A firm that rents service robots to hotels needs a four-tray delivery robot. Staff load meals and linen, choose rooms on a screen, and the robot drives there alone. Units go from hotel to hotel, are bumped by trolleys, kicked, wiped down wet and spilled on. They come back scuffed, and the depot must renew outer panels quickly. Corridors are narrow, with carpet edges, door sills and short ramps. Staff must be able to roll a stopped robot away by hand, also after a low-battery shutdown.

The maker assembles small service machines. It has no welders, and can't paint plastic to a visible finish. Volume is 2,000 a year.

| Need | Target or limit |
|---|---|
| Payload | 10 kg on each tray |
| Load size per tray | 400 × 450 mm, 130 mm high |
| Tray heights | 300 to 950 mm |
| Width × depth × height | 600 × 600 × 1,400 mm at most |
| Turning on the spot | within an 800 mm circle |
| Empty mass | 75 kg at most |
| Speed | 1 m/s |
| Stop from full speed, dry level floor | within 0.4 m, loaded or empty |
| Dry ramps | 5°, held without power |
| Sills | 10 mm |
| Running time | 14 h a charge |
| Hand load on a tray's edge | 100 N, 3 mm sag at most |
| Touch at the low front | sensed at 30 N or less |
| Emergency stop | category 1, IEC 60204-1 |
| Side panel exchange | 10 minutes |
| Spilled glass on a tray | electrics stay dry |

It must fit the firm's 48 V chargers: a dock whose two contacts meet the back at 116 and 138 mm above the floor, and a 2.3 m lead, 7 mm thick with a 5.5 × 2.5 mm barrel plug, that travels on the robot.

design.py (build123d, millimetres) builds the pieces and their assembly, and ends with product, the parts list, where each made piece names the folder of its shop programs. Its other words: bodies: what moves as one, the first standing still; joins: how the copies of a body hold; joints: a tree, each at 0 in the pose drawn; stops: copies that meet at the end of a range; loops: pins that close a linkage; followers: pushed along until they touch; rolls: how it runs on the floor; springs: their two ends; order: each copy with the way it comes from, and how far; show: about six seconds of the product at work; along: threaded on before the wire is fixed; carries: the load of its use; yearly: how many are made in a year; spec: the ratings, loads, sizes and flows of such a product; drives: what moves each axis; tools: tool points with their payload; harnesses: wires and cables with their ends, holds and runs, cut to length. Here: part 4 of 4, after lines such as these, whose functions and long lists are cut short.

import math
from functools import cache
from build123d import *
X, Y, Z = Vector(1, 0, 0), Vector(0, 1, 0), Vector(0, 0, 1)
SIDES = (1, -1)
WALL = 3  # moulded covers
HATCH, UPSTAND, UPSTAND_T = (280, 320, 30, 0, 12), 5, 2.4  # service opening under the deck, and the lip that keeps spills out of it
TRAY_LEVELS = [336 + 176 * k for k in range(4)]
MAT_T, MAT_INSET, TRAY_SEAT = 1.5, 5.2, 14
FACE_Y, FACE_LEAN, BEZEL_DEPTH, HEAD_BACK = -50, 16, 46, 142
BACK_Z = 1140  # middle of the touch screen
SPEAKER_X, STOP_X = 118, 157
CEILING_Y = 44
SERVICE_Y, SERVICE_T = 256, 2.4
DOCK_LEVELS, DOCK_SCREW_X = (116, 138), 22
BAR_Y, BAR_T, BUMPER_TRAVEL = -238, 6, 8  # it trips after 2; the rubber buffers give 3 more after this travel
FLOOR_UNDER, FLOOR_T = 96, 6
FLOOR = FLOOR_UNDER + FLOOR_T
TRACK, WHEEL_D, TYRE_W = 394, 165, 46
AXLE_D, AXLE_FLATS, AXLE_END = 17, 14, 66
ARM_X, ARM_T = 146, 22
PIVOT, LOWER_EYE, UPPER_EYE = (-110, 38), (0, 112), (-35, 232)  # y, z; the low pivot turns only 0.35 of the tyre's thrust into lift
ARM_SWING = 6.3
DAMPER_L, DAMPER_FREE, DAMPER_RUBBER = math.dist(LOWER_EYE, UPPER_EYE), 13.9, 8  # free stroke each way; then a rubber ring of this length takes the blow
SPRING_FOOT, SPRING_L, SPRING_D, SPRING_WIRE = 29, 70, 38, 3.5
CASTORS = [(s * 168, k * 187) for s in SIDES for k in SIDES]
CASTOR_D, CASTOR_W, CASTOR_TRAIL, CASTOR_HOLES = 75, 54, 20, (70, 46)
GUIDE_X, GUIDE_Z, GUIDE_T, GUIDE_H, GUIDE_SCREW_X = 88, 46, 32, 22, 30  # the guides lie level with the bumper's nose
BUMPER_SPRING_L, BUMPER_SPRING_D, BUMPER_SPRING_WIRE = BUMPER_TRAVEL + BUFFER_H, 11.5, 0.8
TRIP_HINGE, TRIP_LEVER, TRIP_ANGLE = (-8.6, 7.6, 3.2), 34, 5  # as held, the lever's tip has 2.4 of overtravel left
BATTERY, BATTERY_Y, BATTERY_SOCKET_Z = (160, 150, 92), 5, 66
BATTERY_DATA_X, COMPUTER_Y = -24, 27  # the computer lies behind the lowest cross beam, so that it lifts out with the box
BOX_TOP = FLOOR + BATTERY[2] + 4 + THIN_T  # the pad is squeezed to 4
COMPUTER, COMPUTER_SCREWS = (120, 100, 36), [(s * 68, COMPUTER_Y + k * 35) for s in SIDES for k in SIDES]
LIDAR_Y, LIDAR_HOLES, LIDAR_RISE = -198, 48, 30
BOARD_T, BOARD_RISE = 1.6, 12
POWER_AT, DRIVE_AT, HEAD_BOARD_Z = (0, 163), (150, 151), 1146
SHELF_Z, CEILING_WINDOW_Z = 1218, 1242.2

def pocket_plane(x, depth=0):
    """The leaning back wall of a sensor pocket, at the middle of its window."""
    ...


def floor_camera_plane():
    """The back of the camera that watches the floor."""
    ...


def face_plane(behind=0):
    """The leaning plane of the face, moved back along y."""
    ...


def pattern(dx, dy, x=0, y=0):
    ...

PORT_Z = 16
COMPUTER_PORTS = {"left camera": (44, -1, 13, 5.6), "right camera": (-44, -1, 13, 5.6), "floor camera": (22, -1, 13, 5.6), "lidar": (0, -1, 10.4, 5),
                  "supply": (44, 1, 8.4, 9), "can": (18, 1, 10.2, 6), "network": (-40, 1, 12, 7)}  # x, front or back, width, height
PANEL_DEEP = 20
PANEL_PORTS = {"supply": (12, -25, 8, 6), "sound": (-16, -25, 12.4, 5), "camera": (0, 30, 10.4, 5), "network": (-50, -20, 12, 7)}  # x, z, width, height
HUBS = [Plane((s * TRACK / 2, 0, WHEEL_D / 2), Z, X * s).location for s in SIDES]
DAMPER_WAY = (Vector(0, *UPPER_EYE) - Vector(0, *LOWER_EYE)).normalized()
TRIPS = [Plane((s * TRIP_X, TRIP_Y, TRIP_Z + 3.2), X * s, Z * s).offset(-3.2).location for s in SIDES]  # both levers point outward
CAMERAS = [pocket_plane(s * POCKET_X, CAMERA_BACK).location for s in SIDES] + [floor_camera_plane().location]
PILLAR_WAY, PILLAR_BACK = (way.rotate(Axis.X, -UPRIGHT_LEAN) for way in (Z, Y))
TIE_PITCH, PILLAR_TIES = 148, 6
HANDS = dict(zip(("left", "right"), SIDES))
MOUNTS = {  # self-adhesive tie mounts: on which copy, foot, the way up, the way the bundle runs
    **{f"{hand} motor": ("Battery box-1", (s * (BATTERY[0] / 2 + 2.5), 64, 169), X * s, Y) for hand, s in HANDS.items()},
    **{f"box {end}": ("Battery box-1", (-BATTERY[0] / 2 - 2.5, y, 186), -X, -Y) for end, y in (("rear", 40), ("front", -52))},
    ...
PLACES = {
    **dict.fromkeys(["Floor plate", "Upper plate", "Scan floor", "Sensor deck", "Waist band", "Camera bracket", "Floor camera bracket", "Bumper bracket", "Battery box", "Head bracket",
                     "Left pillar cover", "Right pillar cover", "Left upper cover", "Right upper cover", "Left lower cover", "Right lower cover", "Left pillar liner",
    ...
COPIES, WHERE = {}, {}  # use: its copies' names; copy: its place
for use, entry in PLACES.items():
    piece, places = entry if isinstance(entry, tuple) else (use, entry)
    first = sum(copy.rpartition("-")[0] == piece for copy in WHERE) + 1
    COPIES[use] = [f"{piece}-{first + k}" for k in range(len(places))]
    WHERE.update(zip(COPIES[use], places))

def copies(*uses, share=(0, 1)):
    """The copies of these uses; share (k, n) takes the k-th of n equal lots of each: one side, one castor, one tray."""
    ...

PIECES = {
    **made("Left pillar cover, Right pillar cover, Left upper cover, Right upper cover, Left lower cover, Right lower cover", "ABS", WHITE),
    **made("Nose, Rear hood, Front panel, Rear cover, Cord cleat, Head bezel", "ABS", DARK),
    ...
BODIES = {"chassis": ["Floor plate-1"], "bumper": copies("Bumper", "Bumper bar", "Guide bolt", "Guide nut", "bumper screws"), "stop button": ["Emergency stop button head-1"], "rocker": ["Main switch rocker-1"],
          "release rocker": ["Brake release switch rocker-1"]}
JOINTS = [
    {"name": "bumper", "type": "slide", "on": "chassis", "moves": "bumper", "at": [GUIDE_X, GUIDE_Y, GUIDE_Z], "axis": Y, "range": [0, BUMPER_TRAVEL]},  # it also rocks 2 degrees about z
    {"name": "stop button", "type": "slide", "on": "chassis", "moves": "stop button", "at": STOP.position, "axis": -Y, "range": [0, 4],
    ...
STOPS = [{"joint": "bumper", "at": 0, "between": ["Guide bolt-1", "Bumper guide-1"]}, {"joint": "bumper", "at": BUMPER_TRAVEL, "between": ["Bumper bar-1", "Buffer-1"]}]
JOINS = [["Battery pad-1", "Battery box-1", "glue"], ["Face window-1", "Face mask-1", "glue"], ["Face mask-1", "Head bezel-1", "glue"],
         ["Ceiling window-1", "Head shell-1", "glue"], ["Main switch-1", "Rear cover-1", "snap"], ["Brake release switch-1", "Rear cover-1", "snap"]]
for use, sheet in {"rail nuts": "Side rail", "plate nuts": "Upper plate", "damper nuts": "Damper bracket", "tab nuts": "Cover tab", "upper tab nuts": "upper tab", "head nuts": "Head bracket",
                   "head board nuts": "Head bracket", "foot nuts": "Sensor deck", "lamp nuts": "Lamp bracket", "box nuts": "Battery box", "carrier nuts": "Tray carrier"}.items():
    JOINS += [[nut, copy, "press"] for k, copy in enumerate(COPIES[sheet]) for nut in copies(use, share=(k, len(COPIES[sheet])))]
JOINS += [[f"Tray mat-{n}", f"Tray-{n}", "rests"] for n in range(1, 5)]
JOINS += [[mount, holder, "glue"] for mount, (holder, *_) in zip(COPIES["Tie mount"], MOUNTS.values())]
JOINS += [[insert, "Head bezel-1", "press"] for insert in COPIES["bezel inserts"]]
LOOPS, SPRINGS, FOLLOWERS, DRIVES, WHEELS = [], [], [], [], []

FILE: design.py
for k, (hand, s) in enumerate(HANDS.items()):
    n, side = k + 1, {"share": (k, 2)}
    lower_eye = Vector(s * ARM_X, *LOWER_EYE)
    BODIES |= {
        f"{hand} swing arm": copies("Swing arm", "Axle cap", "cap screws", "Pivot bush", "eye bushes", "Hub motor axle", "Hub motor stator", "Hub motor windings", "Hub motor encoder", "Hub motor brake",
                                    "Hub bearing inner ring", **side),
        f"{hand} wheel": copies("Hub motor rotor", "Hub motor magnets", "Hub motor cover", "Hub motor tyre", "Hub motor encoder ring", "Hub motor brake disc", "Hub bearing outer ring", **side),
        f"{hand} damper": [f"Damper body-{n}", f"Damper collar-{n}"],
        f"{hand} damper rod": [f"Damper rod-{n}", f"Eye bolt-{2 * k + 1}", f"Lock nut-{2 * k + 1}", *copies("Damper rubber", **side)],
        f"{hand} switch lever": [f"Bumper switch lever-{n}"],
    }
    JOINTS += [
        {"name": f"{hand} suspension", "type": "hinge", "on": "chassis", "moves": f"{hand} swing arm", "at": [s * ARM_X, *PIVOT], "axis": X, "range": [-ARM_SWING, ARM_SWING],
         "holds_by": "load"},  # the floor moves it against its spring: 12 mm up over a sill, 12 mm down into a dip
        {"name": f"{hand} wheel", "type": "hinge", "on": f"{hand} swing arm", "moves": f"{hand} wheel", "at": HUBS[k].position, "axis": X},
        {"name": f"{hand} damper swing", "type": "hinge", "on": "chassis", "moves": f"{hand} damper", "at": [s * ARM_X, *UPPER_EYE], "axis": X},
        {"name": f"{hand} damper stroke", "type": "slide", "on": f"{hand} damper", "moves": f"{hand} damper rod", "at": lower_eye + DAMPER_WAY * 50, "axis": DAMPER_WAY, "range": [-DAMPER_FREE, DAMPER_FREE]},
        {"name": f"{hand} bumper switch", "type": "hinge", "on": "chassis", "moves": f"{hand} switch lever", "at": (TRIPS[k] * Pos(TRIP_HINGE)).position, "axis": -Z * s, "range": [-12, TRIP_ANGLE - 1]},
    ]
    STOPS += [{"joint": f"{hand} suspension", "at": way * ARM_SWING, "between": [rubber, f"Damper body-{n}"]} for way, rubber in zip(SIDES, copies("Damper rubber", **side))]
    LOOPS.append({"between": [f"{hand} damper rod", f"{hand} swing arm"], "at": lower_eye, "axis": X})
    SPRINGS += [{"copy": f"Suspension spring-{n}", "from": [f"{hand} damper rod", lower_eye + DAMPER_WAY * SPRING_FOOT], "to": [f"{hand} damper", lower_eye + DAMPER_WAY * (SPRING_FOOT + SPRING_L)]},
                {"copy": f"Bumper spring-{n}", "from": ["bumper", [s * GUIDE_X, BAR_Y, GUIDE_Z]], "to": ["chassis", [s * GUIDE_X, BAR_Y + BUMPER_SPRING_L, GUIDE_Z]]}]
    FOLLOWERS.append({"joint": f"{hand} bumper switch", "between": [f"Bumper switch lever-{n}", "Bumper bar-1"], "toward": -1})
    DRIVES.append({"joint": f"{hand} wheel", "by": [f"Hub motor stator-{n}", f"Hub motor magnets-{n}"], "rated": 6.5, "peak": 15, "speed": 700, "brake": True})  # held to 1 m/s by the controller
    WHEELS.append([f"{hand} wheel", f"Hub motor tyre-{n}"])
    JOINS += [[bush, f"Swing arm-{n}", "press"] for bush in copies("Pivot bush", "eye bushes", **side)]  # sold oversize for an H7 bore and drawn as fitted
    JOINS += [[f"Hub motor axle-{n}", f"Axle cap-{n}", "clamp"], [f"Light lens-{n}", "Nose-1", "glue"], [f"Depth window-{n}", "Nose-1", "glue"],
              [f"Eye light guide-{n}", "Face mask-1", "glue"], [f"Eye baffle-{n}", f"Eye light guide-{n}", "glue"], [f"Speaker-{n}", "Head shell-1", "glue"]]
    JOINS += [[stud, holder, "snap"] for use, holder in (("upper studs", "Upper plate-1"), ("lower studs", f"Side rail-{n}"), ("front studs", f"Front bracket-{n}")) for stud in copies(use, **side)]
for k, (x, y) in enumerate(CASTORS):
    name = f"{'rear' if y > 0 else 'front'} {'left' if x > 0 else 'right'} castor"
    BODIES |= {name: [f"Castor hood-{k + 1}"], f"{name} wheels": copies("Castor wheels", share=(k, 4))}
    JOINTS += [{"name": f"{name} swivel", "type": "hinge", "on": "chassis", "moves": name, "at": [x, y, FLOOR_UNDER], "axis": Z},
               {"name": f"{name} roll", "type": "hinge", "on": name, "moves": f"{name} wheels", "at": [x, y + CASTOR_TRAIL, CASTOR_D / 2], "axis": X}]
    WHEELS.append([f"{name} roll", *BODIES[f"{name} wheels"]])

# ---------------------------------------------------------------- order of assembly


def put(uses, way=None, travel=60, share=(0, 1)):
    names = [uses] if uses.startswith("@") else copies(*uses.split(", "), share=share)
    return [{"put": names, **({"from": way, "travel": travel} if way else {})}]


def drive_in(uses, travel=25, share=(0, 1), sense=1):
    """Fasteners go in along their own axes, one step for each direction."""
    steps = {}
    for copy in copies(*uses.split(", "), share=share):
        steps.setdefault(tuple(round(sense * v, 5) + 0.0 for v in Plane(WHERE[copy]).z_dir), []).append(copy)
    return [{"put": names, "from": way, "travel": travel} for way, names in steps.items()]


def group(name, steps, way, travel):
    return [{"group": name, "steps": steps}] + put(f"@{name}", way, travel)


def with_nuts(sheet, nuts, way, share=(0, 1)):
    """A bracket gets its clinch nuts at the press before it is fitted."""
    return group(f"{sheet.lower()} {share[0] + 1}", put(sheet, share=share) + drive_in(nuts, 12, share), way, 60)


def slide_in(names, lift):
    """From the front, between the pillars, and down."""
    return [{"put": names, "path": [[0, 0, lift], [0, -600, 0]]}]


def stick_mounts(*holders):
    steps = {}
    for mount, (holder, _, up, _) in zip(COPIES["Tie mount"], MOUNTS.values()):
        if holder in copies(*holders):
            steps.setdefault(tuple(up), []).append(mount)
    return [{"put": names, "from": way, "travel": 50} for way, names in steps.items()]


def drive_unit(k):
    side, inward = {"share": (k, 2)}, -X * SIDES[k]
    motor = ", ".join(piece for piece in PLACES if piece.startswith("Hub "))
    strut = put("Damper body, Damper rod, Damper rubber", **side) + put("Suspension spring", DAMPER_WAY, 110, **side) + put("Damper collar", DAMPER_WAY, 40, **side)
    unit = group(f"drive unit {k + 1}", put("Swing arm", **side) + drive_in("Pivot bush, eye bushes", **side) + group(f"spring unit {k + 1}", strut, DAMPER_WAY, 60)
                 + with_nuts("Damper bracket", "damper nuts", Z, **side)
                 + drive_in("Eye bolt", 60, **side) + drive_in("Lock nut", **side) + put(motor, -Z, 120, **side) + put("Axle cap", -Z, 90, **side) + drive_in("cap screws", **side), -Z, 280)
    return unit + put("Pivot pin", -inward, 50, **side) + put("E-clip", -Z, 50, **side)


def side_covers(k):
    hand, side, out = ("Left", "Right")[k], {"share": (k, 2)}, X * SIDES[k]
    steps = []
    for tier in ("lower", "upper"):
        steps += group(f"{hand.lower()} {tier} cover", put(f"{hand} {tier} cover") + drive_in(f"{tier} studs, {tier} stud screws", sense=-1, **side), out, 60)
    return steps + drive_in("side screws", 40, **side) + put(f"{hand} pillar cover", out) + drive_in("pillar screws", 45, **side)


FACE_WAY, POCKET_WAY = face_plane().z_dir, pocket_plane(0).z_dir
LEFT, RIGHT = {"share": (0, 2)}, {"share": (1, 2)}
ORDER = (
    put("Floor plate") + stick_mounts("Floor plate") + put("Castor mount, Castor hood, Castor wheels", -Z) + drive_in("castor screws", 110)
    + with_nuts("Cover tab", "tab nuts", -Z, **LEFT) + with_nuts("Cover tab", "tab nuts", -Z, **RIGHT) + drive_in("tab screws")
    + with_nuts("Side rail", "rail nuts", Z, **LEFT) + with_nuts("Side rail", "rail nuts", Z, **RIGHT)
    + put("Foot pad", Z) + put("Pivot bracket", -Z, 100) + drive_in("rail screws, pad screws, pivot screws")
    + group("bumper bracket", put("Bumper bracket") + put("Bumper guide", Y) + drive_in("guide screws") + put("Buffer stud, Buffer", -Y), -Z, 100) + drive_in("angle screws")
    + drive_in("Guide bolt", 80) + put("Bumper spring", -Y) + put("Bumper bar", -Y, 100) + drive_in("Guide nut") + put("Bumper", -Y, 90) + drive_in("bumper screws", 18)
    + put("Front bracket, Rear bracket", Z) + drive_in("bracket screws")
    + put("Switch plate", Z) + put("Bumper switch, Bumper switch lever", Z) + drive_in("switch screws, switch plate screws")
    + drive_unit(0) + drive_unit(1) + put("Wheel arch", Z, 100) + drive_in("arch screws") + put("Post", Z) + drive_in("lower post screws")
    + put("Battery", Z, 180) + group("battery box", put("Battery box") + drive_in("box nuts") + stick_mounts("Battery box") + put("Battery pad", -Z, 110), Z, 180) + drive_in("box screws")
    + drive_in("board standoffs, lidar standoffs, scan standoffs") + put("Power board, Drive board, Lidar, Navigation computer", Z) + drive_in("board screws")
    + put("Scan floor", Z, 120) + drive_in("scan screws")
    + group("upper plate", put("Upper plate") + drive_in("plate nuts") + stick_mounts("Upper plate") + drive_in("sensor standoffs")
            + group("sensor deck", put("Sensor deck") + drive_in("foot nuts") + stick_mounts("Sensor deck")
                    + group("floor camera", put("Floor camera bracket") + drive_in("floor camera") + drive_in("floor camera screws"), Z, 40) + drive_in("low foot screws")
                    + group("cameras", put("Camera bracket") + put("Depth camera", POCKET_WAY) + drive_in("camera screws"), Z, 60)
                    + with_nuts("Lamp bracket", "lamp nuts", Z, **LEFT) + with_nuts("Lamp bracket", "lamp nuts", Z, **RIGHT)
                    + drive_in("foot screws", 12) + put("Lamp board", -Y) + drive_in("lamp screws"), -Z, 80)
            + drive_in("sensor screws") + drive_in("deck standoffs"), Z, 120)
    + drive_in("upper post screws, damper screws")
    + with_nuts("upper tab", "upper tab nuts", Z, **LEFT) + with_nuts("upper tab", "upper tab nuts", Z, **RIGHT) + drive_in("upper tab screws", 12)
    + group("nose", put("Nose") + put("Depth window", -POCKET_WAY, 30) + drive_in("Light lens"), Z, 140) + put("Rear hood", Z, 140)
    + group("ladder", put("Left upright") + stick_mounts("Left upright") + put("Left pillar liner", -X) + drive_in("liner screws", **LEFT) + put("Cross beam", -X, 100) + drive_in("beam screws", 40, **LEFT)
            + group("head shell", put("Head shell") + put("Ceiling window", Z, 20) + put("Touch panel, Speaker", -Y, 190) + drive_in("screen screws")
                    + put("Emergency stop button, Emergency stop button head", Y) + put("Emergency stop button nut", -Y) + put("Emergency stop button contacts", -Y), -X, 480)
            + group("right pillar", put("Right upright") + stick_mounts("Right upright") + put("Right pillar liner", X) + drive_in("liner screws", **RIGHT), -X, 100)
            + drive_in("beam screws", 40, **RIGHT), PILLAR_WAY, 220)
    + [{"put": copies("Upright shim", share=(k, 2)), "path": [[0, 70, 0], [s * 60, 0, 0]]} for k, s in enumerate(SIDES)] + drive_in("upright bolts", 40)
    + group("face", put("Head bezel") + drive_in("bezel inserts", 60) + drive_in("bezel standoffs", 60) + put("Face mask", FACE_WAY) + put("Face window", FACE_WAY)
            + put("Eye light guide", -FACE_WAY) + put("Eye baffle", -FACE_WAY) + put("Eye board", -FACE_WAY) + drive_in("eye screws")
            + group("head bracket", put("Head bracket") + drive_in("head nuts, head board nuts") + put("Tie rod", Y) + drive_in("front tie screws, head standoffs") + put("Head board", Y, 100) + put("Ceiling camera", Z)
                    + drive_in("head board screws"), Y, 80) + drive_in("bezel screws"), -Y, 200)
    + drive_in("head screws", 45) + drive_in("rear tie screws") + drive_in("band standoffs") + put("Waist band", Y, 400) + drive_in("rear band screws, band screws")
    + group("front panel", put("Front panel") + put("Charging lead", -Y) + drive_in("Cord cleat") + drive_in("cleat screws") + drive_in("front studs, front stud screws", sense=-1), -Y, 60)
    + group("rear cover", put("Rear cover") + put("Dock contact, Charging socket", Y) + drive_in("dock screws, dock posts, Charging socket nut") + drive_in("terminal screws")
            + put("Main switch, Main switch rocker", Y) + put("Brake release switch, Brake release switch rocker", Y), Y, 140)
    + drive_in("rear screws", 40) + slide_in(copies("Deck"), UPSTAND + 0.5) + drive_in("deck screws", 70) + side_covers(0) + side_covers(1)
)
for k in range(4):
    tier = {"share": (k, 4)}
    ORDER += ([{"group": f"carrier {k + 1}", "steps": put("Tray carrier", **tier) + drive_in("carrier nuts", **tier)}] + slide_in([f"@carrier {k + 1}"], 5) + drive_in("carrier screws", **tier)
              + slide_in(copies("Tray", **tier), 20) + drive_in("tray screws", **tier) + slide_in(copies("Tray mat", **tier), 20))

# ---------------------------------------------------------------- wiring
# Rails
#   PACK, VBAT  48 V from the pack, fused 15 A on the power board; charged through diodes from socket or dock, fused 3 A
#   +48V_L, _R  VBAT behind a stop relay (8 A) and a 5 A fuse for each drive board, on AWG16 (12 A): 2.5 A at rated torque and full speed, 4.2 A for a moment
#   VSYS        VBAT behind a 2 A fuse and the main switch, to the 12 V, 5 A converter, which works up to 75 V, starts at 44 V and shuts down below 40 V
#   RELEASE     VBAT behind the same fuse and the brake release switch, to both drive boards: 0.2 A a brake
#   +12V_NAV    fused 2.5 A: navigation computer, which gives 5 V to the lidar and the three depth cameras over their data cables
#   +12V_HEAD   fused 2 A, up the left pillar: head board, touch panel, stop button; the head board makes 5 V for eyes and amplifiers
#   +12V_AUX    fused 1 A: nose lights, relay coils, the power board's controller, and the drives' controllers, encoders and Hall sensors
# Each hub motor, its brake, its encoder and its Hall sensors hang on their own drive board by the motor's lead (4.7 A rated, 11 A peak).
# Braking returns 48 W a drive at most. What the pack doesn't take, a chopper on each drive board burns from 58 V on (72 W), without software.
# Stop button, category 1, two channels of opposite polarity, which the power board's controller compares:
#   STOP_B falls open: RUN drops at both drives, which brake at once (0.5 s loaded, 0.6 s empty, on a dry floor) and are cut off by their own timers after 1.5 s
#   STOP_A falls open: a timer on the power board drops the stop and precharge relays after 1.5 s; the controller sees behind each relay that it has opened
# The yellow rocker at the back lifts both brakes, also when the robot is stopped, off, or shut down on a low pack, whose own cut-out lies at 36 V.
# The controller reads it, and doesn't drive while it is on. Drive returns only after a reset on the touch screen.
# Bumper: each switch is held closed and has its own input. The drives stay powered, stop, hold, and may then only back away.
# The controller also reads socket, dock and pack voltage, and keeps the stop relays open while the charging lead is plugged in.
# CAN joins computer, pack, power board and drive boards; Ethernet climbs the right pillar to the touch panel.


def on_board(board, ref, **more):
    return {"board": board, "ref": ref, **more}


def port(copy, plug, at, out, **more):
    return {"on": copy, "by": plug, "at": at, "out": out, "row": X, **more}


def computer_port(name, plug, **more):
    x, end, *_ = COMPUTER_PORTS[name]
    return port("Navigation computer-1", plug, [x, COMPUTER_Y + end * COMPUTER[1] / 2, BOX_TOP + PORT_Z], Y * end, **more)


def panel_port(name, plug, **more):
    x, z, *_ = PANEL_PORTS[name]
    return port("Touch panel-1", plug, [x, HEAD_BACK - WALL - PANEL_DEEP, BACK_Z + z], -Y, **more)


def tags(copy, by, out, **pins):
    """Wire ends on the tags of a switch or socket; the tags are given in its own coordinates."""
    at = {pin: (WHERE[copy] * Pos(point)).position for pin, point in pins.items()}
    return {"on": copy, "by": by, "at": sum(at.values(), Vector()) / len(at), "out": out, "pins": at}


def ties(bundle, *names, **more):
    mounts = dict(zip(MOUNTS, COPIES["Tie mount"]))
    return {name: {"tie": mounts[name], "at": Vector(MOUNTS[name][1]) + MOUNTS[name][2] * (4.7 + bundle / 2), "along": MOUNTS[name][3], **more} for name in names}


def lead(name, after, first, second, run, wires=(), cover=None, cable=None):
    """A harness with two ends, wired pin for pin from (net, size and colour, amps), or a ready-made cable."""
    cores = {"cables": [{**cable, "from": "a", "to": "b"}]} if cable else {"wires": [[net, f"a.{pin}", f"b.{pin}", *wire] for pin, (net, *wire) in enumerate(wires, 1)]}
    return {"name": name, "after": after, "ends": {"a": first, "b": second}, "runs": [{"via": ["a", *run, "b"], **({"cover": cover} if cover else {})}], **cores}


def up_pillar(hand):
    names = [f"{hand} pillar {k + 1}" for k in range(PILLAR_TIES)]
    return names, [item for name in names for item in (TIE_PITCH + 1, name)][1:]


POWER, HEAD_BOARD = "Power board-1", "Head board-1"
BASE_BUILT, FRAME_BUILT, FACE_BUILT = COPIES["board screws"][0], COPIES["upright bolts"][-1], COPIES["bezel screws"][0]
CAN = [("CANH", "AWG24 yellow", 0.05), ("CANL", "AWG24 green", 0.05), ("GND", "AWG24 black", 0.05)]
DRIVE_LINK = [*CAN, ("+12V_AUX", "AWG24 red", 0.12), ("RUN", "AWG24 white", 0.01), ("RELEASE", "AWG24 violet", 0.25)]
LEFT_SUPPLY, RIGHT_SUPPLY = ([("GND", "AWG16 silicone black", 4.2), (f"+48V_{hand}>+48V", "AWG16 silicone red", 4.2)] for hand in "LR")
(LEFT_TIES, LEFT_CLIMB), (RIGHT_TIES, RIGHT_CLIMB) = map(up_pillar, HANDS)
HARNESSES = [
    lead("Battery", BASE_BUILT, on_board(POWER, "J1"), port("Battery-1", "XT60", [0, BATTERY_Y + BATTERY[1] / 2, FLOOR + BATTERY_SOCKET_Z], Y, after=COPIES["rear screws"][-1]), [58, [0, 120, 166]],
         [("GND", "AWG14 silicone black", 9), ("PACK", "AWG14 silicone red", 9)]),
    lead("Battery data", BASE_BUILT, on_board(POWER, "J12"), port("Battery-1", "JST XH 2", [BATTERY_DATA_X, BATTERY_Y + BATTERY[1] / 2, FLOOR + BATTERY_SOCKET_Z], Y), [82, [-22, 118, 162]], CAN[:2], "twisted"),
    lead("Computer supply", BASE_BUILT, on_board(POWER, "J8"), computer_port("supply", "JST VH 2"), [120, [41, 126, 185], [43, 108, 213]],
         [("+12V_NAV", "AWG20 red", 1.6), ("GND", "AWG20 black", 1.6)], "twisted"),
    lead("Computer CAN", BASE_BUILT, on_board(POWER, "J7"), computer_port("can", "JST XH 3"), [130, [23, 126, 185], [20, 106, 213]], CAN, "twisted"),
    lead("Left drive supply", BASE_BUILT, on_board(POWER, "J3"), on_board("Drive board-1", "J1"), [200, [-35, 158, 160], [85, 142, 160]], LEFT_SUPPLY, "braid"),
    lead("Right drive supply", BASE_BUILT, on_board(POWER, "J4"), on_board("Drive board-2", "J1"), [170, [-78, 148, 158], [-170, 144, 158]], RIGHT_SUPPLY, "braid"),
    lead("Left drive CAN", BASE_BUILT, on_board(POWER, "J5"), on_board("Drive board-1", "J4"), [160, [80, 160, 150], [160, 188, 150]], DRIVE_LINK, "twisted"),
    lead("Right drive CAN", BASE_BUILT, on_board(POWER, "J6"), on_board("Drive board-2", "J4"), [90, [-92, 190, 152]], DRIVE_LINK, "twisted"),
    lead("Lidar", COPIES["scan screws"][0], port("Lidar-1", "JST PH 4", [0, LIDAR_Y + 30, FLOOR + LIDAR_RISE + 9], Y), computer_port("lidar", "JST PH 4"),
         [115, [0, -100, 143], "lidar", 85, [0, -62, 215]], cable={"kind": "USB cable", "d": 3, "amps": 0.4}) | {"holds": ties(3, "lidar")},
    lead("Floor camera", "@upper plate", port("Depth camera-3", "USB-C", floor_camera_plane().origin, -floor_camera_plane().z_dir), computer_port("floor camera", "USB-A"), [175, [6, -160, 234]],
         cable={"kind": "USB cable", "d": 4, "amps": 0.4}),
    {"name": "Front", "after": BASE_BUILT,
     "ends": {"bumper": on_board(POWER, "J10"), "lights": on_board(POWER, "J11"),
              **{f"{hand} switch": tags(f"Bumper switch-{n}", "solder", -Y, COM=(-8, -9.3, 3.2), NO=(0.8, -9.3, 3.2)) for n, hand in enumerate(HANDS, 1)},
              **{f"{hand} lamp": on_board(f"Lamp board-{n}", "J1", after="@upper plate") for n, hand in enumerate(HANDS, 1)}},
     "holds": ties(4.8, "box rear", "box front") | ties(3.2, "floor") | ties(3, "deck right", "deck middle", "deck left", after="@upper plate") | {"fork": {"at": [-13, -180, 110], "along": -Y}},
     "runs": [["bumper", 160, [-46, 124, 170], [-84, 90, 188], "box rear"], ["lights", 155, [-60, 124, 170], [-88, 90, 188], "box rear"], {"via": ["box rear", 93, "box front"], "cover": "tape"},
              ["box front", 178, [-82, -84, 178], [-48, -102, 135], [-16, -126, 111], "floor", 25, "fork", 72, [-16, -200, 110], [-38, -206, 110], "right switch"],
              ["fork", 96, [-4, -203, 110], [36, -206, 110], "left switch"],
              ["box front", 95, [-86, -104, 202], "deck right", 130, [-110, -178, 208], [-148, -200, 212], "right lamp"], ["deck right", 85, [-66, -166, 204], "deck middle", 121, "deck left", 100, [145, -188, 210], "left lamp"]],
     "wires": [["BUMP_L", "bumper.1", "left switch.NO", "AWG24 white", 0.01], ["GND", "bumper.2", "left switch.COM", "AWG24 black", 0.01],
               ["BUMP_R", "bumper.3", "right switch.NO", "AWG24 orange", 0.01], ["GND", "bumper.4", "right switch.COM", "AWG24 black", 0.01],
               ["+12V_AUX", "lights.1", "left lamp.1", "AWG24 red", 0.04], ["GND", "lights.2", "left lamp.2", "AWG24 black", 0.04],
               ["+12V_AUX", "lights.3", "right lamp.1", "AWG24 red", 0.04], ["GND", "lights.4", "right lamp.2", "AWG24 black", 0.04]]},
    {"name": "Left pillar", "after": FRAME_BUILT, "ends": {"base": on_board(POWER, "J9"), "head": on_board(HEAD_BOARD, "J1")}, "holds": ties(4.6, "left riser", *LEFT_TIES),
     "runs": [{"via": ["base", 210, [62, 122, 195], [110, 78, 244], "left riser", 205, [205, 50, 236], [226, 12, 211], [244, -12, 216], *LEFT_CLIMB,
                       345, [240, 93, 1074], [205, 92, 1083], [150, 90, 1085], [85, 80, 1108], [35, 60, 1118], "head"], "cover": "braid"}],
     "wires": [[net, f"base.{pin}", f"head.{pin}", f"AWG22 {colour}", amps]
               for pin, (net, colour, amps) in enumerate((("+12V_HEAD", "red", 1), ("GND", "black", 1), ("STOP_A", "white", 0.01), ("STOP_B", "orange", 0.01)), 1)]},
    {"name": "Right pillar", "after": FRAME_BUILT, "ends": {"base": computer_port("network", "RJ45"), "head": panel_port("network", "RJ45", fitted_in_place=True)},
     "holds": ties(4, "right riser", *RIGHT_TIES),
     "runs": [["base", 175, [-52, 124, 222], [-85, 120, 236], [-120, 78, 249], "right riser", 205, [-205, 50, 236], [-226, 12, 211], [-244, -12, 216], *RIGHT_CLIMB,
               315, [-240, 93, 1074], [-205, 92, 1083], [-150, 88, 1085], [-105, 62, 1102], [-62, 60, 1116], "head"]],
     "cables": [{"kind": "Cat6 slim patch cable", "d": 3.8, "from": "base", "to": "head"}]},
    lead("Panel supply", FRAME_BUILT, on_board(HEAD_BOARD, "J2"), panel_port("supply", "JST XH 2"), [170, [11, 35, 1135], [11, 62, 1172], [12, 90, 1130]],
         [("+12V_HEAD", "AWG24 red", 0.6), ("GND", "AWG24 black", 0.6)], "twisted"),
    lead("Panel sound", FRAME_BUILT, on_board(HEAD_BOARD, "J4"), panel_port("sound", "JST PH 5"), [175, [-20, 35, 1135], [-18, 62, 1172], [-16, 90, 1130]],
         [(net, f"AWG26 {colour}", 0.01) for net, colour in (("GND", "black"), ("LINE_L", "white"), ("LINE_R", "red"), ("PANEL_TX", "yellow"), ("PANEL_RX", "green"))], "twisted"),
    lead("Ceiling camera", FRAME_BUILT, port("Ceiling camera-1", "JST PH 4", [0, CEILING_Y + 13, SHELF_Z + 6.5], Y), panel_port("camera", "JST PH 4"),
         [190, [-15, 90, 1218], [-50, 95, 1205], [-45, 76, 1180], [-10, 88, 1172]], cable={"kind": "USB cable", "d": 2.8, "amps": 0.2}),
    {"name": "Stop button", "after": FRAME_BUILT,
     "ends": {"board": on_board(HEAD_BOARD, "J3"), "button": tags("Emergency stop button contacts-1", "solder", -Y, **{pin: (x, y, -34) for pin, (x, y) in zip(("11", "12", "21", "22"), pattern(8.8, 13.3))})},
     "runs": [{"via": ["board", 245, [50, 50, 1135], [90, 85, 1132], [125, 50, 1135], [155, 62, 1140], "button"], "cover": "twisted"}],
     "wires": [[net, f"board.{pin}", f"button.{tag}", "AWG24 orange", 0.01] for pin, (net, tag) in enumerate((("+12V_HEAD", 11), ("STOP_A", 12), ("STOP_B", 21), ("GND", 22)), 1)]},
    {"name": "Rear cover", "after": COPIES["band screws"][-1],
     "ends": {"board": on_board(POWER, "J2"), "switch": tags("Main switch-1", "spade 4.8", -Y, IN=(0, -3.5, -22), OUT=(0, 3.5, -22)),
              "release": tags("Brake release switch-1", "spade 4.8", -Y, IN=(0, -3.5, -22), OUT=(0, 3.5, -22)),
              "socket": tags("Charging socket-1", "solder", -Y, PIN=(-3, 0, -18.5), SLEEVE=(3, 0, -18.5)),
              **{f"dock {pole}": {"on": COPIES["dock posts"][n - 1], "by": "ring M3", "at": [0, SERVICE_Y - BOARD_RISE, DOCK_LEVELS[n - 1]], "out": -X * s, "row": -Y}
                 for n, pole, s in ((1, "minus", -1), (2, "plus", 1))}},
     "holds": {"fork": {"at": [0, 216, 178], "along": Y}},
     "runs": [{"via": ["board", 63, [1, 199, 160], "fork"], "cover": "tape"}, ["fork", 110, [25, 228, 176], [52, 205, 160], "switch"], ["fork", 110, [-25, 228, 176], [-52, 205, 160], "release"],
              ["fork", 130, [-20, 228, 166], [-40, 218, 135], [-54, 218, 116], "socket"], ["fork", 90, [-26, 238, 160], "dock plus"], ["fork", 110, [20, 234, 152], [32, 242, 126], "dock minus"]],
     "wires": [["SOCKET", "board.1", "socket.PIN", "AWG20 red", 2], ["GND", "board.2", "socket.SLEEVE", "AWG20 black", 2], ["RELEASE", "board.3", "release.OUT", "AWG20 violet", 0.5],
               ["VSYS", "board.4", "switch.OUT", "AWG20 brown", 0.9], ["DOCK", "board.5", "dock plus.1", "AWG20 red", 2], ["GND", "board.6", "dock minus.1", "AWG20 black", 2],
               ["SWITCH", "board.7", "release.IN", "AWG20 violet", 0.5], ["SWITCH", "board.8", "switch.IN", "AWG20 brown", 0.9]]},
]

for k, (hand, s) in enumerate(HANDS.items()):
    n, title, camera = k + 1, hand.title(), Plane(CAMERAS[k])
    HARNESSES += [
        {"name": f"{title} motor", "after": BASE_BUILT,
         "ends": {"motor": {"on": f"Hub motor axle-{n}", "by": "lead", "at": [s * (TRACK / 2 - AXLE_END), 0, WHEEL_D / 2], "out": -X * s},
                  "phases": on_board(f"Drive board-{n}", "J2"), "encoder": on_board(f"Drive board-{n}", "J3"), "brake": on_board(f"Drive board-{n}", "J5")},
         "holds": ties(6.9, f"{hand} motor"),
         "runs": [{"via": ["motor", 140, [s * 106, 2, 96], [s * 97, 12, 132], [s * 92, 34, 162], f"{hand} motor"], "cover": "braid"},
                  [f"{hand} motor", 130, [s * 104, 102, 170], [s * DRIVE_AT[0] - 1, 122, 160], "phases"], [f"{hand} motor", 165 if s > 0 else 100, [s * 98, 100, 162], [s * DRIVE_AT[0] + 33, 120, 148], "encoder"],
                  [f"{hand} motor", 140 if s > 0 else 118, [s * 101, 98, 166], [s * DRIVE_AT[0] + 12, 114, 152], "brake"]],
         "wires": [[net, f"motor.{net}", f"phases.{pin}", f"AWG20 silicone {colour}", 4.7] for pin, (net, colour) in enumerate(zip("UVW", ("yellow", "green", "blue")), 1)]
         + [[net, f"motor.{net}", f"brake.{pin}", f"AWG26 silicone {colour}", 0.25] for pin, (net, colour) in enumerate((("BRAKE_P", "violet"), ("BRAKE_N", "brown")), 1)]
         + [[net, f"motor.{pin}", f"encoder.{pin}", f"AWG28 silicone {colour}", 0.03]
            for pin, (net, colour) in enumerate((("+5V", "red"), ("GND", "black"), ("ENC_A", "white"), ("ENC_B", "grey"), ("ENC_Z", "orange"),
                                                 ("HALL_U", "yellow"), ("HALL_V", "green"), ("HALL_W", "blue")), 1)]},
        lead(f"{title} depth camera", "@upper plate", port(f"Depth camera-{n}", "USB-C", camera.origin, -camera.z_dir), computer_port(f"{hand} camera", "USB-A"), [145, [s * 56, -135, 219]],
             cable={"kind": "USB cable", "d": 4, "amps": 0.4}),
        lead(f"{title} eye", FACE_BUILT, on_board(HEAD_BOARD, f"J{5 + k}", keyed=f"blue, label {title[0]}"), on_board(f"Eye board-{n}", "J1", keyed=f"blue, label {title[0]}"), [120, [s * 42, 28, 1174], [s * 72, 12, 1156]],
             [("+5V", "AWG26 red", 0.15), ("GND", "AWG26 black", 0.15), ("EYE_DATA", "AWG26 white", 0.01), ("EYE_CLOCK", "AWG26 grey", 0.01), (f"LOAD_{title[0]}>LOAD", "AWG26 blue", 0.01)]),
        lead(f"{title} speaker", FRAME_BUILT, on_board(HEAD_BOARD, f"J{7 + k}", keyed=f"label {title[0]}"), port(f"Speaker-{n}", "lead", [s * SPEAKER_X, HEAD_BACK - WALL - 3, BACK_Z + 11], -Y),
             [215, [s * 42, 45, 1158], [s * 75, 75, 1200], [s * 112, 100, 1160]], [(f"SPK_{title[0]}_P", "AWG26 red", 0.4), (f"SPK_{title[0]}_N", "AWG26 black", 0.4)], "twisted"),
    ]

product = {
    "name": "Four-tray hotel delivery robot",
    "yearly": 2000,
    "pieces": PIECES,
    "bodies": BODIES,
    "joins": JOINS,
    "joints": JOINTS,
    "stops": STOPS,
    "loops": LOOPS,
    "springs": SPRINGS,
    "followers": FOLLOWERS,
    "drives": DRIVES,
    "rolls": {"along": -Y, "wheels": WHEELS},
    "tools": [{"on": f"Tray-{k + 1}", "at": [0, 0, z - MAT_T], "payload_kg": 10} for k, z in enumerate(TRAY_LEVELS)],
    "carries": [{"on": [tray], "newtons": 100} for tray in COPIES["Tray"]],
    "harnesses": HARNESSES,
    "order": ORDER,
    "show": [{"light": True, "seconds": 0.5}, {"move": {"roll": 700}, "seconds": 2}, {"move": {"left suspension": 6, "right suspension": 6}, "seconds": 0.4},
             {"move": {"left suspension": 0, "right suspension": 0}, "seconds": 0.4}, {"move": {"bumper": BUMPER_TRAVEL}, "seconds": 0.4},
             {"move": {"bumper": 0}, "seconds": 0.3}, {"move": {joint["name"]: 180 for joint in JOINTS if joint["name"].endswith("swivel")}, "seconds": 0.6}, {"move": {"roll": 0}, "seconds": 2}],
    "spec": {"size": [534, 546, 1246], "grams": 63000, "volts": 48, "watts": 40, "run_hours": 14},  # watts: the mean over a shift
}
